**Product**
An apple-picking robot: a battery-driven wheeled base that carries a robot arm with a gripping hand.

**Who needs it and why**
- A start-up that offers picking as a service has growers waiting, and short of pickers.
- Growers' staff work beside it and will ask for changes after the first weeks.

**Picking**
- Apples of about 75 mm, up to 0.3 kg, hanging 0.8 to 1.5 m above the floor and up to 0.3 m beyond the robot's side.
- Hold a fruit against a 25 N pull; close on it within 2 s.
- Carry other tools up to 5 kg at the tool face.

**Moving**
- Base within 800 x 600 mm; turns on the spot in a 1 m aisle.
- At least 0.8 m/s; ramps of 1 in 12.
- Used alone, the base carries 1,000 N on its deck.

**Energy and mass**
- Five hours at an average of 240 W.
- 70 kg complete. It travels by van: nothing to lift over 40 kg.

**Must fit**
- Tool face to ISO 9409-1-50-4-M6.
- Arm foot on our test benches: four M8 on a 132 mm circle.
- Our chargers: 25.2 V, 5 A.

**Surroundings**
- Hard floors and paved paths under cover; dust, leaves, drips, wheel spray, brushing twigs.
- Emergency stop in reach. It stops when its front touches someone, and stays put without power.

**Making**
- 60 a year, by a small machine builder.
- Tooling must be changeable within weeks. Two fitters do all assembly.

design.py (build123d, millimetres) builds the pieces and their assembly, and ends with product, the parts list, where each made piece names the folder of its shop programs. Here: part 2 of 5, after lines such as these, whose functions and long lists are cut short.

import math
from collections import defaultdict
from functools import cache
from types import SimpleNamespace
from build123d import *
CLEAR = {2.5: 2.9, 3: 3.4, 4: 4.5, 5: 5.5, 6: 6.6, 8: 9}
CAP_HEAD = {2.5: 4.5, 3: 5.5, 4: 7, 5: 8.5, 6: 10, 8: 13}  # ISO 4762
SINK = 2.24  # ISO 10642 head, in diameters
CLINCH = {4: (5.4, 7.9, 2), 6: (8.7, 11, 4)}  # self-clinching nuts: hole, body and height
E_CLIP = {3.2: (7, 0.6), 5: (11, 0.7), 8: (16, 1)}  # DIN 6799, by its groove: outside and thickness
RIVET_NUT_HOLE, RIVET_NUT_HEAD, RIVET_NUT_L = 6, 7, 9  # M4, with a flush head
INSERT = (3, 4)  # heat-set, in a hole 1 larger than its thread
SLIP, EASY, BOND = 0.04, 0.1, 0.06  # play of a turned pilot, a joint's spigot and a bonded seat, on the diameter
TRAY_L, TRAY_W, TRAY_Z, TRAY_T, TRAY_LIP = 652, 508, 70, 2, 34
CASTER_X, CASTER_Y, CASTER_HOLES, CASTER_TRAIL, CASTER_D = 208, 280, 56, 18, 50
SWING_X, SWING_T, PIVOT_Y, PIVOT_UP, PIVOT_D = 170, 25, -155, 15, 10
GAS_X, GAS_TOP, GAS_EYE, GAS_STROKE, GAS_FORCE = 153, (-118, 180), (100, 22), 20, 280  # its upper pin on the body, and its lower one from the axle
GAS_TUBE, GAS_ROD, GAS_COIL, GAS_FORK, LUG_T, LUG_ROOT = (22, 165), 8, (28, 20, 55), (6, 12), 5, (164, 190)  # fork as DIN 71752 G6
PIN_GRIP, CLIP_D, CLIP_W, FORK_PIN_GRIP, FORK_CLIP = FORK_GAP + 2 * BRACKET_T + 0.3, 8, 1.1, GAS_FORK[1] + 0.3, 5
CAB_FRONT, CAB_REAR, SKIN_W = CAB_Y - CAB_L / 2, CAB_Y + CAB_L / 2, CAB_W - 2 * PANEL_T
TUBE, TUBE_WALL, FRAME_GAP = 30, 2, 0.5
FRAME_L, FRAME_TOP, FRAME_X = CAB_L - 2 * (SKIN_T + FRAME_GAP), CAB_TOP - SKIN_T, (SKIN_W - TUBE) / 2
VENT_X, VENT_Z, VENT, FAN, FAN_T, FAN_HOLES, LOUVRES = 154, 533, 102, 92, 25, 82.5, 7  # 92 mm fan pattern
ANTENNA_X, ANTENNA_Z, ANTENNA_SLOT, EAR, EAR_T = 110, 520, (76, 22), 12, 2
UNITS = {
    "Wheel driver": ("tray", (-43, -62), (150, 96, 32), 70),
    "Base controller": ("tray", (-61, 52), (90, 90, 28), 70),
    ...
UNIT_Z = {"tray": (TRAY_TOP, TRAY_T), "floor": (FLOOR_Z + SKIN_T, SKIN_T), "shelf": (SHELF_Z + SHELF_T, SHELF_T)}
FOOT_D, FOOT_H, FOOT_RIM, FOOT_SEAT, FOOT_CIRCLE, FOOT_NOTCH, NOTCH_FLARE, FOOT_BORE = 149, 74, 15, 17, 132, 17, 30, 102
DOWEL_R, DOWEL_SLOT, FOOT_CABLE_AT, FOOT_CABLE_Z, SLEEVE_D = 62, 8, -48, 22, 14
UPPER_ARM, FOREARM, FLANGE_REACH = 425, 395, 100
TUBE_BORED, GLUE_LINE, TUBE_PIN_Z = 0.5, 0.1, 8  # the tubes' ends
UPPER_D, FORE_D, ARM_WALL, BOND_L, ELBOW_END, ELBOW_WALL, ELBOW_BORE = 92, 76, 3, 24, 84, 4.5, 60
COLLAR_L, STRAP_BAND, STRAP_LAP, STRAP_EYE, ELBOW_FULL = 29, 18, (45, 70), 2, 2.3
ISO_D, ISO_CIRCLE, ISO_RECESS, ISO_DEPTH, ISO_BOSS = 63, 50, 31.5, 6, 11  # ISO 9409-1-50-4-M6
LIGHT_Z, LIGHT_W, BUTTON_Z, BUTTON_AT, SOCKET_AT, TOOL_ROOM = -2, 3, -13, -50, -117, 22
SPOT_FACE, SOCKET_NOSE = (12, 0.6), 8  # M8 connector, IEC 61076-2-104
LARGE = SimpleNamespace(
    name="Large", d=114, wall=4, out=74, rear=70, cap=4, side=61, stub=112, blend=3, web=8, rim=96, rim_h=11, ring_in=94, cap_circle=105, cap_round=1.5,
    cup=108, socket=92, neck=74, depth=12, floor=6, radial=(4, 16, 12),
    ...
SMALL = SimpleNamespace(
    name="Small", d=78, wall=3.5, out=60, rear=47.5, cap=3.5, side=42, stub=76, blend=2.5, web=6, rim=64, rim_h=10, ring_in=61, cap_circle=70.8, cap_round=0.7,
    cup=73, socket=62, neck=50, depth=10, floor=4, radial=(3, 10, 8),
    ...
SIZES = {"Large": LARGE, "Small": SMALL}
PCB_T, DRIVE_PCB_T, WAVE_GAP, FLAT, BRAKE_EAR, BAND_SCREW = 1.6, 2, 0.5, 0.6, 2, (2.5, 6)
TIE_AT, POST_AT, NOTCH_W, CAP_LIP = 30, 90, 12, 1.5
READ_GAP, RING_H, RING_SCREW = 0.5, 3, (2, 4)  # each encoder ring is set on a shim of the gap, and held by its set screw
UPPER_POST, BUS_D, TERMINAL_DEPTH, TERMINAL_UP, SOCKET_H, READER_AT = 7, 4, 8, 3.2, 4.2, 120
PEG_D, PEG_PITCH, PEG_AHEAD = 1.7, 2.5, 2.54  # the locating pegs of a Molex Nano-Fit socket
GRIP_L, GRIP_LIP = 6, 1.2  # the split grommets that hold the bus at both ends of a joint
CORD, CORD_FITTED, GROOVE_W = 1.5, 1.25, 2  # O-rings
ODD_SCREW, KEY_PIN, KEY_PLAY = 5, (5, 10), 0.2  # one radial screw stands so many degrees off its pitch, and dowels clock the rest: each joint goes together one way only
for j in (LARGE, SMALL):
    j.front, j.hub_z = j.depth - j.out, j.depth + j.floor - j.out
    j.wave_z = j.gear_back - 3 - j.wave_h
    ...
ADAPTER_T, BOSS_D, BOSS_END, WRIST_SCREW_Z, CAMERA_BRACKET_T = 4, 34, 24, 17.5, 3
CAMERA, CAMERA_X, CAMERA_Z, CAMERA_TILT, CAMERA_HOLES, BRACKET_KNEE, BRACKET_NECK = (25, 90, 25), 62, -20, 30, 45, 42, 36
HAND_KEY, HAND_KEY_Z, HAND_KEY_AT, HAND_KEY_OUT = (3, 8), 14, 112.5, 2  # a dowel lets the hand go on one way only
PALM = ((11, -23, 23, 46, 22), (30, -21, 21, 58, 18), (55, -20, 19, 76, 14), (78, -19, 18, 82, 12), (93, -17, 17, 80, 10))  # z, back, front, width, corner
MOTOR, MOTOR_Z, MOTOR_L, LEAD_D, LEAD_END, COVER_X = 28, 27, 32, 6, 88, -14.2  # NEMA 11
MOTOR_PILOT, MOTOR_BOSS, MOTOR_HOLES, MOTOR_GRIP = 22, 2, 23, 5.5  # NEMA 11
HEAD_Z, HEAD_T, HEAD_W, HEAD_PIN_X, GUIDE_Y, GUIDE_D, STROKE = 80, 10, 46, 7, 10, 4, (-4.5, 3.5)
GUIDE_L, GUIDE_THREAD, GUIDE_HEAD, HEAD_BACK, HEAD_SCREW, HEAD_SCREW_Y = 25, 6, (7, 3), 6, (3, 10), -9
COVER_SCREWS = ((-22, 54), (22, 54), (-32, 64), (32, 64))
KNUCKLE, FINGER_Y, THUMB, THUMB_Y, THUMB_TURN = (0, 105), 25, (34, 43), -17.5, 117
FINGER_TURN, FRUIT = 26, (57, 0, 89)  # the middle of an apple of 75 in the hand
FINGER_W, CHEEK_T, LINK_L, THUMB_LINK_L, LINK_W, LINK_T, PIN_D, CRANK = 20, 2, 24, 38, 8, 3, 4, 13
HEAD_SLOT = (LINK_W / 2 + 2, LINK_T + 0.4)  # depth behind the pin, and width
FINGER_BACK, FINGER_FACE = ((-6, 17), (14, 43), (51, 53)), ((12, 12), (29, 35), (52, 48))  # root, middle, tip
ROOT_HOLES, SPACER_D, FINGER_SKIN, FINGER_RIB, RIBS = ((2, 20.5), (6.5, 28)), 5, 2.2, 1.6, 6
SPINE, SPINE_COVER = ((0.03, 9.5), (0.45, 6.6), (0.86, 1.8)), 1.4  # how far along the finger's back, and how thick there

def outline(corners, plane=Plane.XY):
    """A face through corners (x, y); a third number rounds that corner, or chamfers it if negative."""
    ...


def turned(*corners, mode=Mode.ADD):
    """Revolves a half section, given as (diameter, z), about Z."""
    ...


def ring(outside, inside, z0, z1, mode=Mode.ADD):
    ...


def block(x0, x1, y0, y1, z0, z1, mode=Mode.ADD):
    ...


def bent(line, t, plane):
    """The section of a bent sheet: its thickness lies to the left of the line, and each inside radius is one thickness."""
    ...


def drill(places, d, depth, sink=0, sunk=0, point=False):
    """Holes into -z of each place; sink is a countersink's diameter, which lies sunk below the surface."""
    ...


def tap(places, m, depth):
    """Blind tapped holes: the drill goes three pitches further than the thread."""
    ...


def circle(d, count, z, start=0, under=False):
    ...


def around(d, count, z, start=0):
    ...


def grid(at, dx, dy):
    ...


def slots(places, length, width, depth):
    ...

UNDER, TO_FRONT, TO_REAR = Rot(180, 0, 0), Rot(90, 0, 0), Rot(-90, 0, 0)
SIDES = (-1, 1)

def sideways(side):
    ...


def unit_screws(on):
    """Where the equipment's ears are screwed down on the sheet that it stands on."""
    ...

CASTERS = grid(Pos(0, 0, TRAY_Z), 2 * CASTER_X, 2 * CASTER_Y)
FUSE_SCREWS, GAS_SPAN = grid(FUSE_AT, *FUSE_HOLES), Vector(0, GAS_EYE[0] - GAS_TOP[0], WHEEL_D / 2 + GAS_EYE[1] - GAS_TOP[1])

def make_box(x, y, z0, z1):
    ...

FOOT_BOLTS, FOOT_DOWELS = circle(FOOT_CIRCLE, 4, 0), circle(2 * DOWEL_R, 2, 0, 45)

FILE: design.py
def make_fan():
    """Stands behind its vent; the filter mat on its inlet side is left off"""
    with BuildPart() as p:
        with BuildSketch():
            RectangleRounded(FAN, FAN, 5)
        extrude(amount=-FAN_T)
        ring(87, 34, -FAN_T - 1, -3, mode=Mode.SUBTRACT)
        with Locations(*[at * Rot(40, 0, 0) for at in circle(58, 7, -14)]):
            Box(26, 20, 1.2)
        drill(grid(Pos(0, 0, 0), FAN_HOLES, FAN_HOLES), CLEAR[4], FAN_T + 1)
    return p.part


# ---- Arm joints: housing and drive lie about the middle of the side stub; flange, band and sockets stand on their seating face ----
def stub_frame(j):
    return Pos(j.side, 0, 0) * sideways(1)


def spigot(j, at, stock=0):
    """The pilot that enters an output flange or a tube socket; its chamfer crushes an O-ring into the socket's corner."""
    d, end = j.socket - EASY + 2 * stock, j.depth - 0.5 + stock
    with BuildPart(mode=Mode.PRIVATE) as part:
        turned((0, 0), (d, 0), (d, end) if stock else (d, end, -CORD), (0, end))
    add(at * part.part)


def radial_screws(j, d):
    count = j.radial[2]
    return [Rot(0, 0, ODD_SCREW * (k == 0)) * at for k, at in enumerate(around(d, count, j.depth / 2, 180 / count))]


def spigot_holes(j, at):
    drill([at * place for place in radial_screws(j, j.socket)], j.radial[0], (j.socket - j.neck) / 2 + 1)


def band_screws(j, d):
    return around(d, 4, j.depth / 2)


def socket_holes(j):
    """Countersunk screws into the spigot lie just under the surface, and the band's own screws go between them."""
    m, wall = j.radial[0], (j.cup - j.socket) / 2
    drill(radial_screws(j, j.cup), CLEAR[m], wall + 1, sink=SINK * m, sunk=0.3)
    drill(band_screws(j, j.cup), BAND_SCREW[0], wall + 1)


@cache
def housing_skin(name):
    """Barrel and side stub, blended."""
    j = SIZES[name]
    with BuildPart() as p:
        with Locations(Pos(0, 0, j.front) * Rot(0, 0, 180)):
            Cylinder(j.d / 2, j.rear - j.front, align=(Align.CENTER, Align.CENTER, Align.MIN))
        with Locations(sideways(1)):
            Cylinder(j.stub / 2, j.side, align=(Align.CENTER, Align.CENTER, Align.MIN))
        fillet([e for e in p.edges() if e.geom_type not in (GeomType.LINE, GeomType.CIRCLE)], j.blend)
    return p.part


def housing_room(j, stock=0, prints=1):
    """What the core leaves hollow; stock is left on the seats of the gear and the cap."""
    inside, recess, body, rim, back = j.d - 2 * j.wall, j.gear_d + 1 - 2 * stock, j.gear_body - 2 * stock, j.rim - 2 * stock, j.seat + j.seat_h
    with BuildPart(mode=Mode.PRIVATE) as p:
        with Locations(sideways(1)):
            Cylinder(j.stub / 2 - j.wall, j.side - j.web, align=(Align.CENTER, Align.CENTER, Align.MIN))
        fillet(p.edges().sort_by(Axis.X)[-1], 2.5)
        split(bisect_by=Plane.XY.offset(back + 2), keep=Keep.TOP)
        with Locations(Pos(j.side - j.web - 2, 0, 0) * sideways(1)):
            Cylinder(j.neck / 2, j.web + j.depth + 2 + prints, align=(Align.CENTER, Align.CENTER, Align.MIN))
        turned((0, j.front - prints), (recess, j.front - prints), (recess, j.seat - stock, *[stock] * bool(stock)), (body, j.seat - stock), (body, back), (inside, back, 3),
               (inside, j.rear - j.rim_h - 8), (rim, j.rear - j.rim_h + 16 * stock / (inside - j.rim)), (rim, j.rear + prints), (0, j.rear + prints))
    return p.part


def gear_screws(j, z):
    return circle(j.gear_circle, j.gear_screws[2], z, 180 / j.gear_screws[2], under=True)


def cap_screws(j, z):
    return circle(j.cap_circle, 4, z, 45)


def lead_notch(j):
    """Lets the leads of motor and brake past the gear's seat as the drive goes in"""
    return Pos(-(j.gear_body + j.lead) / 2, 0, j.seat) * UNDER


def make_housing(j):
    _, seat, width = j.lip_seal
    with BuildPart() as p:
        add(housing_skin(j.name))
        spigot(j, stub_frame(j))
        add(housing_room(j), mode=Mode.SUBTRACT)
        turned((0, j.seat), (j.gear_body + 1, j.seat), (j.gear_body, j.seat + 0.5), (0, j.seat + 0.5), mode=Mode.SUBTRACT)
        turned((0, j.front), (seat + 1, j.front), (seat, j.front + 0.5), (seat, j.front + width), (0, j.front + width), mode=Mode.SUBTRACT)  # the output seal's seat
        turned((0, j.rear), (j.rim + 1.6, j.rear), (j.rim, j.rear - 0.8), (0, j.rear - 0.8), mode=Mode.SUBTRACT)
        drill(gear_screws(j, j.seat), j.gear_screws[0], j.seat_h + 4)
        drill([lead_notch(j)], j.lead + 2, j.seat_h + 1)
        tap(cap_screws(j, j.rear), 2.5, 6)
        drill(around(j.d, 1, j.front + 4, 180), 2, 0.6, point=True)  # zero mark, which a band's screw lines up with
        spigot_holes(j, stub_frame(j))
    return p.part


def hub_pin(j, z):
    return circle(j.hub_circle, 1, z, 180 / j.hub_screws[2], under=True)


def make_output_flange(j):
    """The output seal's lips run on its hub, which is finely turned and hard anodised"""
    back, hub = j.depth + j.floor, j.lip_seal[0]
    with BuildPart() as p:
        turned((j.socket, 0, -0.5), (j.cup, 0, -0.3), (j.cup, j.depth - 0.5), (hub, j.depth - 0.5), (hub, back, -0.8), (j.pilot - SLIP, back),
               (j.pilot - SLIP, back + 2, -0.5), (j.tube + 1, back + 2), (j.tube + 1, j.depth, -0.3), (j.socket, j.depth))
        drill(circle(j.hub_circle, j.hub_screws[2], j.depth, under=True), CLEAR[j.hub_screws[0]], j.floor + 1)
        drill(hub_pin(j, j.depth), KEY_PIN[0], j.floor + 1)  # H7, for the pressed dowel; the pilot centres the flange, and the dowel only clocks it
        socket_holes(j)
    return p.part


def make_output_tube(j):
    """Carries the cables through the motor, and the output's angle to the encoder. It is ground to h6, and bonded into the reducer while its bush aligns it"""
    with BuildPart() as p:
        ring(j.tube, j.tube - 2, j.front, j.tube_end)
    return p.part


def ties(j, z, under=False):
    return circle(j.tie_circle, 3, z, TIE_AT, under)


def posts(j, z):
    return circle(j.tie_circle, 3, z, POST_AT)


def make_motor_sleeve(j):
    """Holds seal, front bearing and stator, which is bonded because the sleeve grows 0.05 more than it when hot"""
    outside, bore, seat_end, relief = j.gear_body - 0.4, j.stator + BOND, j.bearing_z + j.bearing_w, j.bearing_d - 2.5
    with BuildPart() as p:
        turned((j.seal_d, j.gear_back - 2, -0.3), (j.register - SLIP, j.gear_back - 2, -0.5), (j.register - SLIP, j.gear_back), (outside, j.gear_back, -0.3), (outside, j.sleeve_end, -0.3),
               (bore, j.sleeve_end, -0.3), (bore, j.stack_z), (j.stator - 3, j.stack_z), (j.stator - 3, seat_end), (j.bearing_d, seat_end, -0.3), (j.bearing_d, j.bearing_z),
               (relief, j.bearing_z), (relief, j.bearing_z - 1), (j.seal_d, j.bearing_z - 1))
        drill(ties(j, j.sleeve_end), j.tie_hole, j.sleeve_end - j.gear_back + 1)
        drill(around(outside, 1, j.lead_z, 180), j.lead + 2, (outside - bore) / 2 + 1)
    return p.part


def make_rear_flange(j):
    """Closes the motor and holds the rear bearing on a wave spring"""
    pilot, seat = j.stator + BOND - SLIP, j.sleeve_end + j.bearing_w + WAVE_GAP
    with BuildPart() as p:
        turned((j.stator - 5, j.sleeve_end - 2), (pilot, j.sleeve_end - 2, -0.4), (pilot, j.sleeve_end), (j.gear_body - 0.4, j.sleeve_end, -0.3), (j.gear_body - 0.4, j.brake_z, -0.3),
               (j.bearing_d - 4, j.brake_z), (j.bearing_d - 4, seat), (j.bearing_d + 0.03, seat), (j.bearing_d + 0.03, j.sleeve_end, -0.3), (j.stator - 5, j.sleeve_end))
        drill(ties(j, j.brake_z), CLEAR[j.tie], j.brake_z - j.sleeve_end + 0.1)
        drill(posts(j, j.brake_z), j.tie, j.brake_z - j.sleeve_end + 0.1)
    return p.part


def shaft_flat(j):
    return (j.shaft - 1) / 2 - FLAT


def shaft_flats(j):
    """From and to of the flats that drive the wave generator and the brake disc."""
    return (j.wave_z, j.wave_z + j.wave_h - 0.5), (j.brake_z + 0.5, j.shaft_end)


def bearing_seat(j):
    return j.shaft + 0.01  # k5


def seal_track(j):
    """From and to of the band under the shaft seal, which is induction hardened and then ground"""
    return j.wave_z + j.wave_h + 0.5, j.bearing_z - 1


def make_rotor_shaft(j):
    seat = bearing_seat(j)
    end, step, a, b = j.shaft - 1 - SLIP / 2, j.wave_z + j.wave_h, j.bearing_z + j.bearing_w, j.sleeve_end
    with BuildPart() as p:
        turned((j.shaft_bore, j.wave_z), (end, j.wave_z, -0.3), (end, step), (seat, step, -0.2), (seat, a), (j.shoulder, a, -0.3), (j.shoulder, b, -0.3), (seat, b),
               (seat, j.brake_z, -0.2), (end, j.brake_z), (end, j.shaft_end, -0.2), (j.shaft_bore, j.shaft_end))
        for z0, z1 in shaft_flats(j):
            block(shaft_flat(j), j.shaft, -j.shaft, j.shaft, z0, z1, mode=Mode.SUBTRACT)
    return p.part


def flat_bore(j, z0, z1):
    with BuildSketch(Plane.XY.offset(z0)) as hole:
        Circle((j.shaft - 1) / 2)
        split(bisect_by=Plane.YZ.offset(shaft_flat(j) + 0.02), keep=Keep.BOTTOM)
    extrude(hole.sketch, z1 - z0, dir=(0, 0, 1), mode=Mode.SUBTRACT)


def seal_groove(j):
    """Root diameter, middle and width of the groove for the cap's O-ring."""
    return j.rim - 2 * CORD_FITTED, -2.5, GROOVE_W


def make_cap(j):
    """A flat lid with a skirt for its O-ring; it stands on the housing's rim at z = 0."""
    skirt, (root, middle, width) = j.rim - 0.15, seal_groove(j)
    with BuildPart() as p:
        turned((0, j.cap), (j.ring_in - 0.2, j.cap, -0.3), (j.ring_in - 0.2, CAP_LIP), (j.rim + 2.4, CAP_LIP), (j.rim + 2.4, 0), (skirt, 0), (skirt, -4.7, -0.3), (j.rim - 5, -4.7),
               (j.rim - 5, CAP_LIP), (0, CAP_LIP))
        ring(j.rim, root, middle - width / 2, middle + width / 2, mode=Mode.SUBTRACT)
    return p.part


def make_cap_ring(j):
    with BuildPart() as p:
        turned((j.rim + 2.8, 0), (j.d, 0), (j.d, j.cap, j.cap_round), (j.ring_in, j.cap, -0.3), (j.ring_in, CAP_LIP), (j.rim + 2.8, CAP_LIP))
        drill(cap_screws(j, j.cap), CLEAR[2.5], j.cap + 1, sink=SINK * 2.5)
    return p.part


def half_shell(j):
    """Cuts a band to the half that holds two screws."""
    drill(band_screws(j, j.d)[:2], CLEAR[BAND_SCREW[0]], 5, sink=SINK * BAND_SCREW[0], sunk=0.1)
    split(bisect_by=Plane((0, 0, 0), z_dir=(1, 1, 0)).offset(0.1), keep=Keep.TOP)


def make_band(j):
    """Hides the radial screws."""
    with BuildPart() as p:
        ring(j.d, j.cup, 0.1, j.depth - 0.6)
        half_shell(j)
    return p.part


def make_collar():
    j, cup_end = LARGE, socket_end(LARGE) + 0.3
    with BuildPart() as p:
        turned((j.cup, 0.1), (j.d, 0.1, 1), (j.d, cup_end + 2, 4), (UPPER_D + 4, COLLAR_L, 1), (UPPER_D + 0.5, COLLAR_L), (UPPER_D + 0.5, COLLAR_L - 3), (j.cup, cup_end))
        half_shell(j)
    return p.part


def socket_end(j):
    return j.depth + 4 if j is LARGE else j.depth - 0.5


def plug_d(tube):
    return tube - 2 * ARM_WALL + TUBE_BORED - 2 * GLUE_LINE


def tube_pins(d, z):
    """Two dowels through each bond set the next axis, and back up the epoxy."""
    return around(d, 2, z)


def make_tube_socket(j):
    """Bonded into an arm tube; it takes a housing's spigot"""
    plug, end = plug_d(UPPER_D if j is LARGE else FORE_D), socket_end(j)
    bore = j.socket - (13 if j is LARGE else 5)
    with BuildPart() as p:
        turned((j.socket, 0, -0.5), (j.cup, 0, -0.3), (j.cup, end), (plug, end), (plug, end + BOND_L, -0.8), (bore, end + BOND_L), (bore, j.depth), (j.socket, j.depth))
        drill(tube_pins(plug, end + TUBE_PIN_Z), KEY_PIN[0], (plug - bore) / 2 + 1)
        socket_holes(j)
    return p.part


UPPER_TUBE = (LARGE.side + socket_end(LARGE), UPPER_ARM - LARGE.side - socket_end(LARGE))
FORE_TUBE = (ELBOW_END, FOREARM - SMALL.side - socket_end(SMALL))


def arm_tube(d, start, end):
    """Both ends are bored for their plugs"""
    bore, deep = d - 2 * ARM_WALL, BOND_L + 1
    seat = bore + TUBE_BORED
    turned((seat, start, -0.5), (d, start), (d, end), (seat, end, -0.5), (seat, end - deep), (bore, end - deep), (bore, start + deep), (seat, start + deep))
    drill(tube_pins(d, start + TUBE_PIN_Z) + tube_pins(d, end - TUBE_PIN_Z), KEY_PIN[0], ARM_WALL + 1)


def make_upper_arm_tube():
    with BuildPart() as p:
        arm_tube(UPPER_D, *UPPER_TUBE)
    return p.part


def make_forearm_tube():
    with BuildPart() as p:
        arm_tube(FORE_D, *FORE_TUBE)
    return p.part


ELBOW_SPIGOT = Pos(-LARGE.side, 0, 0) * sideways(-1)


def elbow_body(walls, mode):
    """Lofts the bend from the third joint (-x) to the forearm (+z), inside the skin by each of walls in turn."""
    big, small, sections = LARGE.d / 2, FORE_D / 2, []
    for k, wall in enumerate(walls):
        swing = k / (len(walls) - 1) * math.pi / 2
        s, c = math.sin(swing), math.cos(swing)
        full = (s ** ELBOW_FULL + abs(c) ** ELBOW_FULL) ** (-1 / ELBOW_FULL)
        inner = Vector((LARGE.side - small) * s - LARGE.side, 0, ELBOW_END - (ELBOW_END - big) * c)
        outer = Vector((LARGE.side + small) * s * full - LARGE.side, 0, ELBOW_END - (ELBOW_END + big) * c * full)
        across = outer - inner
        plane = Plane((inner + outer) / 2, x_dir=-across, z_dir=across.cross(Vector(0, 1, 0)))
        sections.append(Face(Wire([Edge.make_circle(across.length / 2 - wall, plane, a, a + 90) for a in range(0, 360, 90)])))
    loft(sections, mode=mode)


def elbow_room(prints=1):
    with BuildPart(mode=Mode.PRIVATE) as p:
        elbow_body([(LARGE.d - LARGE.neck) / 2 - 4, 8, *[ELBOW_WALL] * 5, 5.5, (FORE_D - ELBOW_BORE) / 2 - 1], Mode.ADD)
        block(-LARGE.side - 1, 6 - LARGE.side, -LARGE.d, LARGE.d, -LARGE.d, LARGE.d, mode=Mode.SUBTRACT)
        fillet(p.faces().sort_by(Axis.X)[0].edges(), 2.5)
        block(-LARGE.d, LARGE.d, -LARGE.d, LARGE.d, ELBOW_END - 5, ELBOW_END + 1, mode=Mode.SUBTRACT)
        with Locations(ELBOW_SPIGOT * Pos(0, 0, -8)):
            Cylinder(LARGE.neck / 2, 8 + LARGE.depth + prints, align=(Align.CENTER, Align.CENTER, Align.MIN))
        ring(ELBOW_BORE, 0, ELBOW_END - 7, ELBOW_END + BOND_L + prints)
    return p.part


def make_elbow():
    plug = plug_d(FORE_D)
    with BuildPart() as p:
        elbow_body([0] * 9, Mode.ADD)
        spigot(LARGE, ELBOW_SPIGOT)
        turned((0, ELBOW_END), (plug, ELBOW_END), (plug, ELBOW_END + BOND_L, -0.5), (0, ELBOW_END + BOND_L))
        add(elbow_room(), mode=Mode.SUBTRACT)
        spigot_holes(LARGE, ELBOW_SPIGOT)
        drill(tube_pins(plug, ELBOW_END + TUBE_PIN_Z), KEY_PIN[0], (plug - ELBOW_BORE) / 2 + 1)
    return p.part


FOOT_CABLE = Rot(0, 0, FOOT_CABLE_AT) * Pos(FOOT_D / 2, 0, FOOT_CABLE_Z) * sideways(1)
FOOT_ROOM = [(FOOT_BORE, 0), (FOOT_BORE, FOOT_H - 22), (LARGE.neck, FOOT_H - 8), (LARGE.neck, FOOT_H + LARGE.depth)]


def make_foot():
    flare = math.radians(NOTCH_FLARE)
    root = -FOOT_NOTCH / 2 / math.sin(flare)
    notch = outline([(root, 0, FOOT_NOTCH / 2), *[(FOOT_NOTCH, s * (FOOT_NOTCH - root) * math.tan(flare)) for s in SIDES]])
    with BuildPart() as p:
        turned((0, 0), (FOOT_D, 0, -0.5), (FOOT_D, FOOT_RIM, 12), (LARGE.d, FOOT_H - 6, 12), (LARGE.d, FOOT_H), (0, FOOT_H))
        spigot(LARGE, Pos(0, 0, FOOT_H))
        turned((0, 0), *FOOT_ROOM, (0, FOOT_H + LARGE.depth), mode=Mode.SUBTRACT)
        with BuildSketch(Plane.XY.offset(FOOT_SEAT)):
            with PolarLocations(FOOT_CIRCLE / 2, 4):
                add(notch)
        extrude(amount=FOOT_H, mode=Mode.SUBTRACT)
        drill([Pos(0, 0, FOOT_SEAT) * at for at in FOOT_BOLTS], CLEAR[8], FOOT_SEAT + 1)
        drill([FOOT_DOWELS[0] * UNDER], 6, 10, point=True)
        slots([FOOT_DOWELS[1]], DOWEL_SLOT, 6, 10)  # takes up the error in the dowels' distance
        drill([FOOT_CABLE], SLEEVE_D + 2, 32)
        spigot_holes(LARGE, Pos(0, 0, FOOT_H))
    return p.part


TOOL_FACE = SMALL.out - FLANGE_REACH
TOOL_BUTTON, TOOL_SOCKET = (around(SMALL.d, 1, BUTTON_Z, angle)[0] for angle in (BUTTON_AT, SOCKET_AT))
TOOL_BOLTS, TOOL_DOWEL = circle(ISO_CIRCLE, 4, TOOL_FACE, 45, under=True), circle(ISO_CIRCLE, 1, TOOL_FACE, 180, under=True)
LIGHT_LEAD = around(SMALL.d - 4, 1, LIGHT_Z - LIGHT_W / 2, 45)[0]
TOOL_BOARD_SCREWS = circle(36, 2, -TOOL_ROOM, 90)


def make_tool_flange():
    j, top = SMALL, SMALL.depth - 0.5
    with BuildPart() as p:
        turned((j.neck, top), (j.socket - EASY, top, -CORD), (j.socket - EASY, 0), (j.d, 0, -0.3), (j.d, LIGHT_Z), (j.d - 4, LIGHT_Z), (j.d - 4, LIGHT_Z - LIGHT_W), (j.d, LIGHT_Z - LIGHT_W),
               (j.d, TOOL_FACE + ISO_BOSS, -1), (ISO_D, TOOL_FACE + ISO_BOSS), (ISO_D, TOOL_FACE, -0.5), (ISO_RECESS, TOOL_FACE, -0.5), (ISO_RECESS, TOOL_FACE + ISO_DEPTH),
               (0, TOOL_FACE + ISO_DEPTH), (0, -TOOL_ROOM), (j.neck, -TOOL_ROOM))
        tap(TOOL_BOLTS, 6, 12)
        drill(TOOL_DOWEL, 6, 6, point=True)
        tap(TOOL_BOARD_SCREWS, 2.5, 4)
        drill([TOOL_BUTTON], 9, 16)
        drill([TOOL_SOCKET], *SPOT_FACE)
        drill([TOOL_SOCKET], 8, 16)
        drill([LIGHT_LEAD], 2, 13)
        spigot_holes(j, Pos(0, 0, 0))
    return p.part


def make_tool_button():
    with BuildPart() as p:
        turned((0, -14), (9 - 2 * BOND, -14, -0.5), (9 - 2 * BOND, -0.2), (8, -0.2), (8, 0.8, 0.6), (0, 0.8))
    return p.part


def make_tool_socket():
    """Threaded M8 x 1 on both sides of its collar: into the flange, and for the plug's nut."""
    with BuildPart() as p:
        turned((0, -9), (8, -9, -0.5), (8, 0), (SPOT_FACE[0] - 1, 0), (SPOT_FACE[0] - 1, 2, -0.3), (8, 2), (8, SOCKET_NOSE, -0.4), (5.6, SOCKET_NOSE), (5.6, 3), (0, 3))
    return p.part


def make_drive_board(j):
    with BuildPart() as p:
        ring(j.board_d, j.board_hole, 0, DRIVE_PCB_T)
        drill(posts(j, DRIVE_PCB_T), j.tie + 0.2, 3)
        if j is SMALL:
            drill([Pos(*j.sockets[name], DRIVE_PCB_T) * Rot(0, 0, turn) * Pos(-PEG_AHEAD, s * PEG_PITCH / 2) for name, turn in (("centre", 0), ("edge", 90)) for s in SIDES], PEG_D, 3)
        with BuildSketch(), PolarLocations(j.board_d / 2, 2):
            RectangleRounded(2 * j.notch, NOTCH_W, 2)
        extrude(amount=DRIVE_PCB_T, mode=Mode.SUBTRACT)
    return p.part


def make_tool_board():
    with BuildPart() as p:
        ring(SMALL.neck - 2, 0, 0, PCB_T)
        block(-16, -8, -6, 6, PCB_T, 6)
        drill([Pos(0, 0, TOOL_ROOM + PCB_T) * at for at in TOOL_BOARD_SCREWS], 2.7, 3)
    return p.part


# Bought parts of a joint
def make_outer_race(j):
    face = j.seat - j.gear_flange
    with BuildPart() as p:
        turned((j.race + 0.06, j.hub_z + 1), (j.race + 5, j.hub_z + 1), (j.race + 5, face), (j.gear_d, face), (j.gear_d, j.seat), (j.gear_body - SLIP, j.seat), (j.gear_body - SLIP, j.spline_z),
               (j.race + 0.06, j.spline_z), (j.race + 0.06, j.hub_z + j.race_h / 2 + 2), (j.race + 4.06, j.hub_z + j.race_h / 2), (j.race + 0.06, j.hub_z + j.race_h / 2 - 2))
        drill(gear_screws(j, face), CLEAR[j.gear_screws[0]], j.gear_flange + 1)
    return p.part


def make_inner_race(j):
    z = j.hub_z
    with BuildPart() as p:
        turned((j.pilot, z), (j.race, z), (j.race, z + j.race_h / 2 - 2), (j.race + 4, z + j.race_h / 2), (j.race, z + j.race_h / 2 + 2), (j.race, z + j.race_h), (j.tube + BOND, z + j.race_h), (j.tube + BOND, z + 2.5, -0.3), (j.pilot, z + 2.5))
        drill(circle(j.hub_circle, j.hub_screws[2], z, under=True), j.hub_screws[0], j.race_h - 0.5)
        drill(hub_pin(j, z), KEY_PIN[0] + KEY_PLAY, KEY_PIN[1] - j.floor + 0.5)  # the flange's dowel slips in
    return p.part


def make_circular_spline(j):
    """Comes bolted to the bearing's outer ring, which takes its torque; the three tapped holes only carry the motor."""
    with BuildPart() as p:
        turned((j.flex + 4, j.spline_z), (j.gear_body - 0.4, j.spline_z), (j.gear_body - 0.4, j.gear_back), (j.register, j.gear_back), (j.register, j.gear_back - 2.3), (j.flex + 0.2, j.gear_back - 2.3), (j.flex + 0.2, j.wave_z), (j.flex + 4, j.wave_z))
        drill(ties(j, j.gear_back), j.tie, 10)
    return p.part


def make_flexspline(j):
    """A round cup, without the 200 teeth that run in the circular spline's 202"""
    z = j.hub_z + j.race_h
    with BuildPart() as p:
        turned((j.tube + 2, z), (j.flex * 0.6, z), (j.flex * 0.6, z + 1), (j.flex, z + 1), (j.flex, j.gear_back - 2.6), (j.flex - 1.2, j.gear_back - 2.6), (j.flex - 1.2, z + 1.6), (j.flex * 0.6, z + 1.6), (j.flex * 0.6, z + 3), (j.tube + 2, z + 3))
    return p.part


def make_wave_generator(j):
    top, rim = j.wave_z + j.wave_h, j.flex - 1.3
    with BuildPart() as p:
        turned((0, j.wave_z), (rim, j.wave_z), (rim, top), (rim - 2, top), (rim - 2, top - 1), (rim - 8, top - 1), (rim - 8, top), (j.shaft + 1, top), (j.shaft - 1, top), (j.shaft - 1, top - 0.6), (0, top - 0.6))
        flat_bore(j, j.wave_z, top)
    return p.part


def make_stator(j):
    """Eighteen teeth, each with its coil."""
    middle, inner, outer = j.stack_z + j.stack / 2, j.gap / 2 + 1.5, j.stator / 2 - 3
    with BuildPart() as p:
        ring(j.stator, j.gap + 0.5, j.stack_z, j.stack_z + j.stack)
        with Locations((0, 0, middle)), PolarLocations((inner + outer) / 2, 18):
            Box(outer - inner, inner * 0.3, j.stack + 2 * j.turns)
    return p.part


def make_rotor(j):
    """A steel ring with sixteen magnets."""
    with BuildPart() as p:
        ring(j.gap - 0.5, j.shoulder + BOND, j.stack_z, j.stack_z + j.stack)
        with Locations((0, 0, j.stack_z + j.stack / 2)), PolarLocations(j.gap / 2, 16):
            Box(4, 1, j.stack, mode=Mode.SUBTRACT)
    return p.part


def make_bearing_ring(j, inner):
    wall = (j.bearing_d - j.shaft) * 0.32
    with BuildPart() as p:
        if inner:
            turned((j.shaft, 0, -0.3), (j.shaft + wall, 0), (j.shaft + wall, j.bearing_w), (j.shaft, j.bearing_w, -0.3))
        else:
            turned((j.shaft + wall + 0.06, 0.4), (j.bearing_d - wall, 0.4), (j.bearing_d - wall, 0), (j.bearing_d, 0, -0.3), (j.bearing_d, j.bearing_w, -0.3), (j.bearing_d - wall, j.bearing_w),
                   (j.bearing_d - wall, j.bearing_w - 0.4), (j.shaft + wall + 0.06, j.bearing_w - 0.4))
    return p.part


def make_shaft_seal(j):
    with BuildPart() as p:
        turned((j.seal_d, 0), (j.seal_d - 1.6, 0), (j.seal_d - 1.6, j.seal_w - 0.9), (j.shaft + 2, j.seal_w - 0.9), (j.shaft + 2, 0.4), (j.shaft, 0.4), (j.shaft, 1.2), (j.shaft + 1, j.seal_w), (j.seal_d, j.seal_w))
    return p.part


def make_output_seal(j):
    """Its case sits in the housing, flush with the front at z = 0. A dust lip stands ahead of the sealing lip, with grease between them."""
    hub, seat, width = j.lip_seal
    heel, case = hub + 0.3 * (seat - hub), seat - 0.3 * (seat - hub)
    with BuildPart() as p:
        turned((hub, 0), (seat, 0), (seat, width, -0.3), (case, width), (case, 0.35 * width), (heel + 0.6, 0.35 * width), (heel, 0.85 * width), (hub, 0.85 * width), (hub, 0.7 * width),
               (hub + 1, 0.3 * width), (hub, 0.1 * width))
    return p.part


def make_bus_grip(hole, length):
    """A split grommet that squeezes the bus's cores; its lip lies on z = 0."""
    with BuildPart() as p:
        turned((BUS_D, GRIP_LIP), (hole + 2, GRIP_LIP), (hole + 2, 0), (hole + 0.1, 0), (hole + 0.1, -length, -0.5), (BUS_D, -length))
    return p.part


def make_brake(j):
    """Friction plate with three ears, armature and coil; the disc runs in the gap between them."""
    z = j.brake_z
    with BuildPart() as p:
        turned((j.shaft + 5, z), (j.brake_d, z), (j.brake_d, z + j.brake_h), (j.shaft + 5, z + j.brake_h), (j.shaft + 5, z + 4.7), (j.brake_d - 4, z + 4.7), (j.brake_d - 4, z + BRAKE_EAR), (j.shaft + 5, z + BRAKE_EAR))
        with Locations((0, 0, z + BRAKE_EAR / 2)), PolarLocations((j.brake_d + j.gear_body - 3) / 4, 3, POST_AT):
            Box((j.gear_body - j.brake_d) / 2, 7, BRAKE_EAR)
        drill(posts(j, z + BRAKE_EAR), j.tie + 0.2, 3)
    return p.part


def make_brake_disc(j):
    z = j.brake_z
    with BuildPart() as p:
        turned((0, z + 1), (j.shaft + 4, z + 1), (j.shaft + 4, z + BRAKE_EAR + 0.1), (j.brake_d - 5, z + BRAKE_EAR + 0.1), (j.brake_d - 5, z + 4.6), (j.shaft + 4, z + 4.6), (j.shaft + 4, z + j.brake_h + 0.5), (0, z + j.brake_h + 0.5))
        flat_bore(j, z, j.shaft_end)
    return p.part


def ring_screw(j):
    """The mouth of the set screw's hole, in an encoder ring that stands on z = 0."""
    return around(j.shaft + 9, 1, RING_H / 2)


def make_encoder_ring(j, bore):
    with BuildPart() as p:
        ring(j.shaft + 9, bore + SLIP / 2, 0, RING_H)
        drill(ring_screw(j), RING_SCREW[0], (j.shaft + 9 - bore) / 2 + 0.5)
    return p.part


def make_encoder_board(j):
    with BuildPart() as p:
        ring(j.gear_body - 0.4, j.tube + 2, 0, PCB_T)
        block(j.shaft / 2 + 7, j.shaft / 2 + 12, -4, 4, -1, PCB_T + 1)
        drill(posts(j, PCB_T), j.tie + 0.2, 3)
    return p.part


def post_sizes(j, upper):
    """Height, stud length and thread depth of the brass posts under the encoder board and the drive board."""
    return (UPPER_POST, 6, 4.5) if upper else (j.reader_z - j.brake_z - BRAKE_EAR, 8, 6)


def make_post(j, upper):
    height, stud, depth = post_sizes(j, upper)
    with BuildPart() as p:
        with BuildSketch():
            RegularPolygon(j.tie * 0.9, 6, major_radius=False, rotation=30)
        extrude(amount=height)
        ring(j.tie, 0, -stud, 0)
        drill([Pos(0, 0, height)], j.tie, depth)
    return p.part


def make_o_ring(bore):
    with BuildPart() as p:
        Torus((bore + CORD) / 2, CORD / 2)
    return p.part

def make_strap(d, ease=0, eye=0):
    """A hook-and-loop strap round a tube and the sleeved cable, which lies toward +x; with ease it bears on the far side only. Its end laps over itself.
    With an eye it first goes once tight round the tube, and leaves the sleeve so much room to slide"""
    with BuildPart() as p:
        with BuildSketch(Pos(ease, 0, 0) * Rot(0, 0, STRAP_LAP[0]) * Plane.XZ.location), Locations((d / 2 + ease + 1.5, 0)):
            Rectangle(2.6, STRAP_BAND)
        revolve(axis=Axis((ease, 0, 0), (0, 0, 1)), revolution_arc=STRAP_LAP[1])
        for grow, mode in ((1.5, Mode.ADD), (0, Mode.SUBTRACT)):
            r, s, far = d / 2 + ease + grow, SLEEVE_D / 2 + 0.5 + eye / 2 + grow, (d + SLEEVE_D) / 2 + 0.5 + eye - ease
            c = (r - s) / far
            n = math.sqrt(1 - c * c)
            with BuildSketch(Pos(ease, 0, 0)):
                with BuildLine():
                    ThreePointArc((r * c, r * n), (-r, 0), (r * c, -r * n))
                    Line((r * c, -r * n), (far + s * c, -s * n))
                    ThreePointArc((far + s * c, -s * n), (far + s, 0), (far + s * c, s * n))
                    Line((far + s * c, s * n), (r * c, r * n))
                make_face()
            extrude(amount=STRAP_BAND / 2, both=True, mode=mode)
        if eye:
            ring(d + eye, d, -STRAP_BAND / 2, STRAP_BAND / 2)
    return p.part


# ---- Hand and camera ----
HAND_BOLTS, WRIST_SCREWS = circle(ISO_CIRCLE, 4, ADAPTER_T + CAMERA_BRACKET_T, 45), around(PALM[0][3] - 3, 4, WRIST_SCREW_Z)
CAMERA_SEAT = Pos(CAMERA_X, 0, CAMERA_Z) * Rot(0, CAMERA_TILT, 0)
CAMERA_SCREWS, HAND_KEY_HOLE = grid(CAMERA_SEAT * Pos(0, 0, -CAMERA_BRACKET_T) * UNDER, 0, CAMERA_HOLES), around(BOSS_D, 1, HAND_KEY_Z, HAND_KEY_AT)[0]
MOTOR_FACE = MOTOR_Z + MOTOR_L
MOTOR_SCREWS = grid(Pos(-MOTOR_HOLES / 2, 0, MOTOR_FACE + MOTOR_GRIP), 0, MOTOR_HOLES)
HEAD_PIN, GUIDE_TOP = Vector(HEAD_PIN_X, 0, HEAD_Z), Pos(0, GUIDE_Y, PALM[-1][0] + 0.2)
GUIDE_INSERT = GUIDE_TOP * Pos(0, 0, -GUIDE_L - INSERT[1]) * UNDER
# Two fingers and a thumb
DIGITS = {"left finger": Pos(KNUCKLE[0], -FINGER_Y, KNUCKLE[1]) * Rot(0, FINGER_TURN, 0), "right finger": Pos(KNUCKLE[0], FINGER_Y, KNUCKLE[1]) * Rot(0, FINGER_TURN, 0),
          "thumb": Pos(THUMB[0], THUMB_Y, THUMB[1]) * Rot(0, THUMB_TURN, 0) * Rot(0, 0, 180)}


def crank_pin(digit, lift=0):
    """Where link and crank meet, in the hand, with the crosshead lifted so far: one link's length from the crosshead pin, one crank's from the pivot."""
    pivot = DIGITS[digit].position
    way = Vector(HEAD_PIN.X - pivot.X, 0, HEAD_PIN.Z + lift - pivot.Z)
    along = (CRANK ** 2 - (THUMB_LINK_L if digit == "thumb" else LINK_L) ** 2 + way.length ** 2) / (2 * way.length)
    return pivot + way.normalized() * along + Vector(-way.Z, 0, way.X).normalized() * math.sqrt(CRANK ** 2 - along ** 2)


def make_hand_adapter():
    with BuildPart() as p:
        turned((16, -3), (ISO_RECESS - SLIP, -3, -0.5), (ISO_RECESS - SLIP, 0), (ISO_D, 0, -0.3), (ISO_D, ADAPTER_T, -0.3), (BOSS_D, ADAPTER_T), (BOSS_D, BOSS_END, -0.8), (16, BOSS_END))
        drill(circle(ISO_CIRCLE, 4, ADAPTER_T, 45), CLEAR[6], ADAPTER_T + 1)
        drill(circle(ISO_CIRCLE, 1, ADAPTER_T, 180), 6.1, ADAPTER_T + 1)
        drill(around(BOSS_D, 4, WRIST_SCREW_Z), 4, 10)
        drill([HAND_KEY_HOLE], HAND_KEY[0], HAND_KEY[1] - HAND_KEY_OUT + 0.5, point=True)
    return p.part


def make_camera_bracket():
    """A ring under the hand's four screws, cranked back beside the tool flange. The camera leans outward, and looks past the closed thumb."""
    t, y, neck, plate = CAMERA_BRACKET_T, CAMERA_HOLES / 2 + 6, BRACKET_NECK / 2, CAMERA_SEAT * Pos(0, 0, -CAMERA_BRACKET_T)
    middle, slope = plate.position, math.tan(math.radians(CAMERA_TILT))
    with BuildPart() as p:
        extrude(bent([(0, ADAPTER_T), (BRACKET_KNEE, ADAPTER_T), (BRACKET_KNEE, middle.Z + (middle.X - BRACKET_KNEE) * slope), (middle.X, middle.Z)], t, Plane.XZ), neck, both=True)
        extrude(outline([(-12, -neck), (-8, -neck, 2), (-8, -y, 3), (7, -y, 3), (7, y, 3), (-8, y, 3), (-8, neck, 2), (-12, neck)], Plane(plate)), t)
        ring(ISO_D, 0, ADAPTER_T, ADAPTER_T + t)
        with BuildSketch(Plane.XY.offset(ADAPTER_T)):
            Circle(BOSS_D / 2 + 0.6)
            with PolarLocations(BOSS_D / 2, 1, HAND_KEY_AT):
                RectangleRounded(2 * HAND_KEY_OUT + 1.2, HAND_KEY[0] + 1.5, 1)
        extrude(amount=t, mode=Mode.SUBTRACT)
        drill(HAND_BOLTS, CLEAR[6], t + 1)
        drill(CAMERA_SCREWS, CLEAR[3], t + 1)
    return p.part


def make_camera():
    """Looks along +z, with its USB plug in the +y end."""
    with BuildPart() as p:
        with BuildSketch():
            SlotOverall(CAMERA[1], CAMERA[0], rotation=90)
        extrude(amount=CAMERA[2])
        fillet(p.edges().group_by(Axis.Z)[0], 4)
        block(-6, 6, CAMERA[1] / 2 - 4, CAMERA[1] / 2 + 16, 5, 12)
        drill([Pos(0, y, CAMERA[2]) for y in (-32, -17, 4, 18)], 9, 1)
        drill(grid(UNDER, 0, CAMERA_HOLES), 3, 5)
    return p.part


@cache
def palm_skin():
    with BuildPart(mode=Mode.PRIVATE) as p:
        for z, back, front, width, corner in PALM:
            with BuildSketch(Plane.XY.offset(z)), Locations(((back + front) / 2, 0)):
                RectangleRounded(front - back, width, corner)
        loft()
    return p.part


def cover_space(play):
    return make_box(20, 100, BOSS_END + play, HEAD_Z + 9.5 - play).moved(Pos(COVER_X - 10, 0, 0))


def pivot_ears(at, reach):
    """Two ears that carry a finger's pivot pin, with the link between them; reach is the way to their root."""
    for s in SIDES:
        with BuildSketch(Plane.XZ.offset(-at.Y - s * (FINGER_W + LINK_T + 0.2) / 4)) as ear:
            SlotCenterPoint((at.X + reach[0] / 2, at.Z + reach[1] / 2), (at.X, at.Z), 11)
        extrude(ear.sketch, (FINGER_W - LINK_T - 1.4) / 4, both=True)


def make_palm():
    low, high, thumb = HEAD_Z - HEAD_T / 2 + STROKE[0], HEAD_Z + HEAD_T / 2 + STROKE[1], DIGITS["thumb"].position
    with BuildPart() as p:
        add(palm_skin())
        for z, x, width in ((14, 15, 10), (24, 30, 25), (38, 34, 33), (52, 26, 32), (62, 15, 24)):  # the ball of the thumb
            with BuildSketch(Plane.XY.offset(z)), Locations((8, THUMB_Y)):
                Ellipse(x - 8 + 0.01, width / 2)
        loft()
        with Locations(Pos(thumb) * TO_FRONT):
            Cylinder(CRANK + LINK_W / 2 + 0.8, FINGER_W + 2 * CHEEK_T + 16, mode=Mode.SUBTRACT)
        for digit, at in DIGITS.items():
            pivot_ears(at.position, (-9, -22) if digit == "thumb" else (0, -16))
            drill([Pos(at.position) * TO_FRONT * Pos(0, 0, FINGER_W / 2)], PIN_D + 0.3, FINGER_W)
        add(cover_space(0), mode=Mode.SUBTRACT)
        # The rooms of motor, screw, crosshead
        ring(BOSS_D + 0.3, 0, 0, BOSS_END + 0.3, mode=Mode.SUBTRACT)
        slots([HAND_KEY_HOLE * Pos(HAND_KEY[0], 0, 0)], 3 * HAND_KEY[0] + 1, HAND_KEY[0] + 0.4, HAND_KEY_OUT + 0.5)
        block(COVER_X - 1, -COVER_X, COVER_X, -COVER_X, BOSS_END, MOTOR_FACE, mode=Mode.SUBTRACT)
        ring(MOTOR_PILOT + 0.3, 0, MOTOR_FACE, MOTOR_FACE + MOTOR_BOSS + 0.3, mode=Mode.SUBTRACT)
        drill([Pos(0, 0, PALM[-1][0] - MOTOR_FACE - MOTOR_GRIP) * at for at in MOTOR_SCREWS], CLEAR[2.5], PALM[-1][0] - MOTOR_FACE + 1)
        for s in SIDES:
            block(COVER_X - 1, 3 - MOTOR_HOLES / 2, s * MOTOR_HOLES / 2 - 3, s * MOTOR_HOLES / 2 + 3, MOTOR_FACE + MOTOR_GRIP, low, mode=Mode.SUBTRACT)
        block(COVER_X - 1, 9, 0, 23, MOTOR_Z + 4, MOTOR_Z + 22, mode=Mode.SUBTRACT)
        block(COVER_X - 1, 4, -4, 4, BOSS_END, high, mode=Mode.SUBTRACT)
        block(COVER_X - 1, HEAD_PIN_X + 6, -FINGER_Y - 3, FINGER_Y + 3, low, high, mode=Mode.SUBTRACT)
        for s in SIDES:
            block(2, 20, s * FINGER_Y - 2, s * FINGER_Y + 2, HEAD_Z + 2, PALM[-1][0] + 1, mode=Mode.SUBTRACT)
        extrude(outline([(2, high - 3), (2, low + 1), (13, thumb.Z - 4), (thumb.X - 7, thumb.Z - 4), (thumb.X - 7, high - 3)], Plane.XZ.offset(-THUMB_Y)), 2, both=True, mode=Mode.SUBTRACT)
        drill([GUIDE_TOP], GUIDE_D + 0.2, GUIDE_L)
        drill([GUIDE_INSERT], INSERT[0] + 1, INSERT[1])
        drill([GUIDE_INSERT * UNDER], INSERT[0] + 2, 6)
        for turn, d in ((TO_REAR, PIN_D + 1), (TO_FRONT, PIN_D - 1)):  # the crosshead's pin goes in by one hole, and is pushed out through the other
            drill([Pos(HEAD_PIN) * turn * Pos(0, 0, 42)], d, 16)
        drill([at * Pos(0, 0, 4) for at in WRIST_SCREWS], CLEAR[4], 10)
        drill([at * Pos(0, 0, 12) for at in WRIST_SCREWS], 8.4, 12)
        drill([Pos(COVER_X, y, z) * sideways(-1) for y, z in COVER_SCREWS], 2.3, 9)
        drill([Pos(0, 34, MOTOR_Z + 9) * TO_REAR], 5, 12)
    return p.part


def make_palm_cover():
    with BuildPart() as p:
        add(palm_skin())
        add(cover_space(0.2), mode=Mode.INTERSECT)
        drill([Pos(COVER_X - 8, y, z) * sideways(-1) for y, z in COVER_SCREWS], 3.2, 9)
        drill([Pos(COVER_X - 8, y, z) * sideways(-1) for y, z in COVER_SCREWS], 6.2, 6)
    return p.part


def crosshead_outline():
    x, y = HEAD_PIN_X + 5, HEAD_W / 2
    return outline([(-HEAD_BACK, -y, 2), (x, -y, 1), (x, y, 1), (-HEAD_BACK, y, 2)])


def make_crosshead():
    """The lead screw's nut. Its pin carries the thumb's link in a slot and the fingers' links close beside its ends; a set screw, under the palm's cover, holds it"""
    with BuildPart() as p:
        extrude(crosshead_outline(), HEAD_T / 2, both=True)
        slots([Pos(HEAD_PIN_X + HEAD_SLOT[0], THUMB_Y, 0)], 4 * HEAD_SLOT[0], HEAD_SLOT[1], HEAD_T)
        drill([Pos(0, 0, HEAD_T / 2)], LEAD_D, HEAD_T + 1)
        drill([Pos(0, GUIDE_Y, HEAD_T / 2)], GUIDE_D + 0.1, HEAD_T + 1)
        drill([Pos(HEAD_PIN_X, HEAD_W / 2, 0) * TO_REAR], PIN_D + 0.05, HEAD_W + 1)
        drill([Pos(-HEAD_BACK, HEAD_SCREW_Y, 0) * sideways(-1)], HEAD_SCREW[0], HEAD_BACK + HEAD_PIN_X)
    return p.part


def make_guide_rod():
    """A shoulder screw, which hangs from its head at z = 0"""
    (head, height), m, end = GUIDE_HEAD, INSERT[0], -GUIDE_L - GUIDE_THREAD
    with BuildPart() as p:
        turned((0, height), (head, height, -0.3), (head, 0), (GUIDE_D, 0), (GUIDE_D, -GUIDE_L), (m, -GUIDE_L), (m, end, -0.3), (0, end))
        with BuildSketch(Plane.XY.offset(height)):
            RegularPolygon(1, 6, major_radius=False)
        extrude(amount=-2, mode=Mode.SUBTRACT)
    return p.part


def make_link(length):
    with BuildPart() as p:
        with BuildSketch(), Locations((length / 2, 0)):
            SlotCenterToCenter(length, LINK_W)
        extrude(amount=LINK_T / 2, both=True)
        drill([Pos(x, 0, LINK_T / 2) for x in (0, length)], PIN_D + 0.05, LINK_T + 1)
    return p.part


def make_cheek(digit):
    """One of the two side plates of a finger's seat: pivot at the origin, crank pin, and two screws through the finger's root."""
    pin = (DIGITS[digit].inverse() * Pos(crank_pin(digit))).position
    with BuildPart() as p:
        with BuildSketch():
            SlotCenterPoint((pin.X / 2, pin.Z / 2), (0, 0), LINK_W + 0.6)
            add(outline([(-6, -6, 4), (5, -6, 4), (7, 17, 10), (14.5, 30, 4), (5, 36, 4), (-4, 23, 8)]))  # 5 or more behind the soft face
            offset(amount=1.5)
            offset(amount=-1.5)
        extrude(amount=CHEEK_T / 2, both=True)
        drill([Pos(x, y, CHEEK_T / 2) for x, y in ((0, 0), (pin.X, pin.Z))], PIN_D, CHEEK_T + 1)
        drill([Pos(x, y, CHEEK_T / 2) for x, y in ROOT_HOLES], CLEAR[3], CHEEK_T + 1)
    return p.part


def spine_section():
    back = Edge.make_three_point_arc(*FINGER_BACK)
    outer, inner = ([back @ s + (back % s).rotate(Axis.Z, -90) * (SPINE_COVER + k * t) for s, t in SPINE] for k in (0, 1))
    with BuildSketch(mode=Mode.PRIVATE) as section:
        with BuildLine():
            for side in (outer, inner):
                ThreePointArc(*side)
            for k in (0, -1):
                Line(outer[k], inner[k])
        make_face()
        fillet(section.vertices(), 0.7)
    return section.sketch


def make_finger_spine():
    """The stiff back that carries the grip to the cheeks; it slides sideways into its finger"""
    with BuildPart() as p:
        extrude(spine_section(), FINGER_W / 2, both=True)
        drill([Pos(x, y, FINGER_W / 2) for x, y in ROOT_HOLES], SPACER_D + 0.2, FINGER_W + 1)
    return p.part


def make_finger():
    """A soft face on ribs, and a sleeve for the spine. It cups round the fruit, but is drawn at rest"""
    spine = spine_section()
    with BuildPart() as p:
        with BuildSketch() as whole:
            with BuildLine():
                back, face = ThreePointArc(*FINGER_BACK), ThreePointArc(*FINGER_FACE)
                Line(FINGER_BACK[0], FINGER_FACE[0])
                SagittaArc(FINGER_BACK[2], FINGER_FACE[2], 2)
            make_face()
        extrude(amount=FINGER_W / 2, both=True)
        extrude(spine, FINGER_W, both=True, mode=Mode.SUBTRACT)
        with BuildSketch() as cells:
            add(offset(whole.sketch.face(), -FINGER_SKIN, mode=Mode.PRIVATE))
            add(offset(spine.face(), SPINE_COVER, mode=Mode.PRIVATE), mode=Mode.SUBTRACT)
            for k in range(1, RIBS + 1):
                a, b = back @ (0.04 + 0.115 * k), face @ (0.02 + 0.115 * k)
                SlotCenterPoint((a + b) / 2, a, FINGER_RIB, mode=Mode.SUBTRACT)
            with Locations(face @ 1):
                Circle(12, mode=Mode.SUBTRACT)
            fillet(cells.vertices(), 0.5)
        extrude(amount=FINGER_W / 2, both=True, mode=Mode.SUBTRACT)
    return p.part


def make_clevis_pin(size, grip, clip):
    """Hangs from its head at z = 0, with a groove for its clip"""
    d, groove_end = size - SLIP, -grip - E_CLIP[clip][1] - 0.05
    with BuildPart() as p:
        turned((0, size / 4), (1.5 * size, size / 4, -0.3), (1.5 * size, 0), (d, 0), (d, groove_end - 0.3 * size, -0.3), (0, groove_end - 0.3 * size))
        ring(size, clip, groove_end, -grip, mode=Mode.SUBTRACT)
    return p.part


def make_hand_motor():
    with BuildPart() as p:
        extrude(outline([(x * MOTOR / 2, y * MOTOR / 2, -2) for x, y in ((-1, -1), (1, -1), (1, 1), (-1, 1))]), MOTOR_L)
        ring(MOTOR_PILOT, 0, MOTOR_L, MOTOR_L + MOTOR_BOSS)
        drill(grid(Pos(0, 0, MOTOR_L), MOTOR_HOLES, MOTOR_HOLES), 2.5, 3.5)
        ring(LEAD_D + 0.06, 0, 2, MOTOR_L + MOTOR_BOSS, mode=Mode.SUBTRACT)
        ring(16.2, 0, 7.9, 24.1, mode=Mode.SUBTRACT)
    return p.part


def make_lead_screw():
    with BuildPart() as p:
        turned((0, 2.1), (LEAD_D, 2.1), (LEAD_D, 8), (16, 8), (16, 24), (LEAD_D, 24), (LEAD_D, LEAD_END - MOTOR_Z, -0.5), (0, LEAD_END - MOTOR_Z))
    return p.part


# ---- Fasteners ----
def make_screw(standard, m, length):
    """The origin is the middle of the face that bears on the work (of the top, on countersunk screws)."""
    head, top = {"ISO4762": ([(m, 0), (CAP_HEAD.get(m), 0), (CAP_HEAD.get(m), m, -0.1 * m)], m), "ISO10642": ([(m, -0.62 * m), (SINK * m, 0)], 0),
                 "ISO7380": ([(m, 0), (1.88 * m if m < 6 else 1.75 * m, 0), (1.72 * m, 0.22 * m), (0.85 * m, 0.55 * m)], 0.55 * m), "TAPPING": ([(m, 0), (5.5, 0), (5.5, 1.3), (3.6, 2.4)], 2.4)}[standard]
    with BuildPart() as p:
        turned((0, -length), (m, -length, -0.1 * m), *head, (0, top))
        with BuildSketch(Plane.XY.offset(top)):
            RegularPolygon(m * (0.4 if standard == "ISO4762" else 0.27), 6, major_radius=False)
        extrude(amount=-0.4 * m, mode=Mode.SUBTRACT)
    return p.part


def make_set_screw(m, length):
    with BuildPart() as p:
        turned((0, -length), (m, -length, -0.12 * m), (m, 0), (0, 0))
        with BuildSketch():
            RegularPolygon(m * 0.225, 6, major_radius=False)
        extrude(amount=-0.4 * length, mode=Mode.SUBTRACT)
    return p.part


def make_thumb_screw():
    """DIN 464 M4x8"""
    with BuildPart() as p:
        turned((0, -8), (4, -8, -0.4), (4, 0), (8, 0), (8, 6), (16, 6, -0.4), (16, 9.5, -0.4), (0, 9.5))
    return p.part


def make_pin(d, length):
    with BuildPart() as p:
        turned((0, 0), (d, 0, -0.3), (d, length, -0.3), (0, length))
    return p.part


def make_clinch_nut(m):
    hole, body, height = CLINCH[m]
    with BuildPart() as p:
        turned((m, -0.9), (hole, -0.9), (hole, 0), (body, 0), (body, height), (m, height))
    return p.part


def make_rivet_nut():
    """As set, with its fold behind the tube's wall"""
    d, fold = RIVET_NUT_HOLE, -TUBE_WALL - 1
    with BuildPart() as p:
        turned((4.6, 0), (RIVET_NUT_HEAD, 0), (d, (d - RIVET_NUT_HEAD) / 2), (d, -TUBE_WALL), (d + 1.6, -TUBE_WALL), (d + 1.6, fold), (d, fold), (d, -RIVET_NUT_L), (4, -RIVET_NUT_L), (4, fold), (4.6, fold))
    return p.part


# ---- Where each copy stands, what it moves with, and the order in which it goes in ----
# Every metric screw without a lock nut, but those of hatch and door, goes in with medium thread lock, which also seals the radial ones. The glue in the drives is retaining compound, that of the arm tubes epoxy.
# Pressed bushes, seals and dowels are drawn at their nominal size, without the oversize that they are sold with
places, bodies, order = defaultdict(list), {"base": []}, []
joins, joints, stops, loops, couples, drives, cables = [], [], [], [], [], [], []
HERE = Pos(0, 0, 0)
SCREW_NAMES = {"ISO4762": "Cap screw", "ISO7380": "Button screw", "ISO10642": "Countersunk screw"}


def put(piece, at=HERE, body="base"):
    places[piece].append(at)
    name = f"{piece}-{len(places[piece])}"
    bodies.setdefault(body, []).append(name)
    return name


def point(at, x=0, y=0, z=0):
    return [round(v, 3) for v in (at * Pos(x, y, z)).position]


def way(at, x=0, y=0, z=1):
    return [round(v, 6) for v in ((at * Pos(x, y, z)).position - at.position).normalized()]


def step(steps, copies, direction=None, travel=40):
    """Adds a step: the copies come from that direction, or from +z of that place."""
    entry = {"put": [copies] if isinstance(copies, str) else list(copies)}
    if direction is not None:
        entry.update({"from": way(direction) if isinstance(direction, Location) else list(direction), "travel": travel})
    steps.append(entry)
    return copies


def fit(steps, piece, at, body="base", travel=40, back=False):
    """Puts a copy in along its own z."""
    return step(steps, put(piece, at, body), at * UNDER if back else at, travel)


def screws(steps, standard, m, length, spots, body="base", travel=None, opening=None):
    """Screws that point the same way go in together; where something stands over them, they come in sideways by an opening."""
    batches = defaultdict(list)
    for at in spots:
        batches[tuple(way(at))].append(put(f"{SCREW_NAMES[standard]} M{m}x{length}", at, body))
    for direction, copies in batches.items():
        if opening:
            steps.append({"put": copies, "path": [[v * travel for v in direction], *map(list, opening)]})
        else:
            step(steps, copies, direction, travel or length + 2)


def group(name, steps):
    order.append({"group": name, "steps": steps})
    return "@" + name


def join(how, piece, *others):
    joins.extend([piece, other, how] for other in others)


def hinge(name, on, moves, at, **more):
    joints.append({"name": name, "type": "hinge", "on": on, "moves": moves, "at": point(at), "axis": way(at), **more})


def cable(d, colour, *spots):
    """Each spot is (body, place, point, direction); without a direction the cable runs from the spot before to the next."""
    points = [Vector(point(s[1], *s[2])) for s in spots]
    ways = [way(s[1], *s[3]) if len(s) > 3 else [round(v, 4) for v in ((points[k] - points[max(k - 1, 0)]).normalized() if k == len(spots) - 1 else
            (points[k + 1] - points[k]).normalized() + ((points[k] - points[k - 1]).normalized() if k else Vector())).normalized()] for k, s in enumerate(spots)]
    cables.append({"d": d, "finish": f"{colour} rubber", "through": [[s[0], list(p), w] for s, p, w in zip(spots, points, ways)]})


UP, DOWN, PX, NX, PY, NY = (0, 0, 1), (0, 0, -1), (1, 0, 0), (-1, 0, 0), (0, 1, 0), (0, -1, 0)


def clinch(steps, sheet, m, spots, behind=None):
    """Nuts at the spots, or on the far face of a sheet that is so thick. The sheet flows into their undercut"""
    for at in spots:
        join("press", sheet, fit(steps, f"Clinch nut M{m}", at * Pos(0, 0, -behind) * UNDER if behind else at, travel=8))


def bolt(steps, m, length, spots, over, under, inside=False):
    """Button screws and lock nuts, whose faces lie so far over and under the spots; inside the cabinet the nuts come in by its nearer side."""
    screws(steps, "ISO7380", m, length, [at * Pos(0, 0, over) for at in spots])
    for at in spots:
        nut = at * Pos(0, 0, -under) * UNDER
        if inside:
            steps.append({"put": [put(f"Lock nut M{m}", nut)], "path": [[60 * v for v in way(nut)], [math.copysign(SKIN_W / 2, at.position.X), 0, 0]]})
        else:
            fit(steps, f"Lock nut M{m}", nut, travel=8)


def trim(steps, piece, at):
    steps.append({"put": [put(piece, at)], "in_place": "wound"})


def set_rivet_nut(steps, tube, at):
    join("stake", fit(steps, "Rivet nut", at, travel=RIVET_NUT_L + 2), tube)  # folded behind the wall by its setting tool


def equip(steps, on):
    """The equipment is screwed down from above, so that each unit comes out by itself."""
    for name, (where, middle, _, _) in UNITS.items():
        if where == on:
            copy = put("Contactor" if name.endswith("contactor") else name, Pos(*middle, UNIT_Z[on][0]))
            steps.append({"put": [copy], "path": [[0, 0, 70], [0, math.copysign(FRAME_L, middle[1]), 0]] if on == "floor" else [[0, 0, 140]]})
    screws(steps, "ISO7380", 4, 8, [at * Pos(0, 0, EAR_T) for at in unit_screws(on)], **({"travel": 110, "opening": [(SKIN_W, 0, 0)]} if on == "floor" else {}))


def build_caster(steps, at):
    k, axle = CASTERS.index(at) + 1, at * Pos(0, CASTER_TRAIL, CASTER_D / 2 - TRAY_Z) * sideways(1)
    *_, wheel = step(steps, [put("Caster plate", at), put("Caster fork", at, f"caster {k}"), put("Caster wheel", axle, f"caster wheel {k}")], DOWN, 50)
    screws(steps, "ISO7380", 6, 10, grid(at * Pos(0, 0, -2.5) * UNDER, CASTER_HOLES, CASTER_HOLES))
    hinge(f"caster {k}", "base", f"caster {k}", at)
    hinge(f"caster wheel {k}", f"caster {k}", f"caster wheel {k}", axle)
    return [f"caster wheel {k}", wheel]


def build_gas_spring(steps, s, name, arm_body, rock):
    """It comes locked at its fitted length. Locked, it takes its push off the body, whose whole weight then stands against the arm's reach."""
    tube_body, rod_body = f"{name} spring tube", f"{name} spring rod"
    at = Plane((s * GAS_X, *GAS_TOP), x_dir=PX, z_dir=GAS_SPAN).location
    tube, rod = step(steps, [put("Gas spring tube", at, tube_body), put("Gas spring rod", at, rod_body)], UP, 100)
    top, eye = Pos(at.position), Pos(at.position + GAS_SPAN)
    for pin, clip, grip, head, body in (("Fork pin", FORK_CLIP, FORK_PIN_GRIP, top * Pos(s * GAS_FORK[1] / 2, 0, 0), tube_body), ("Pivot pin", CLIP_D, PIN_GRIP, eye * Pos(s * (SWING_X + SWING_T / 2 + 1 - GAS_X), 0, 0), arm_body)):
        fit(steps, pin, head * sideways(s), body, grip + 8)
        step(steps, put(f"E clip {clip}", head * sideways(s) * Pos(0, 0, -grip - E_CLIP[clip][1] - 0.05) * Rot(0, 0, 90 - 90 * s), body), UP, 20)
    hinge(f"{name} spring fork", "base", tube_body, top * sideways(1), range=[-rock - 1, rock + 1])
    joints.append({"name": f"{name} spring", "type": "slide", "on": tube_body, "moves": rod_body, "at": point(at, z=GAS_TUBE[1]), "axis": way(at), "range": [-GAS_STROKE / 2, GAS_STROKE / 2], "holds_by": [tube, rod]})
    loops.append({"between": [rod_body, arm_body], "at": point(eye), "axis": list(PX)})
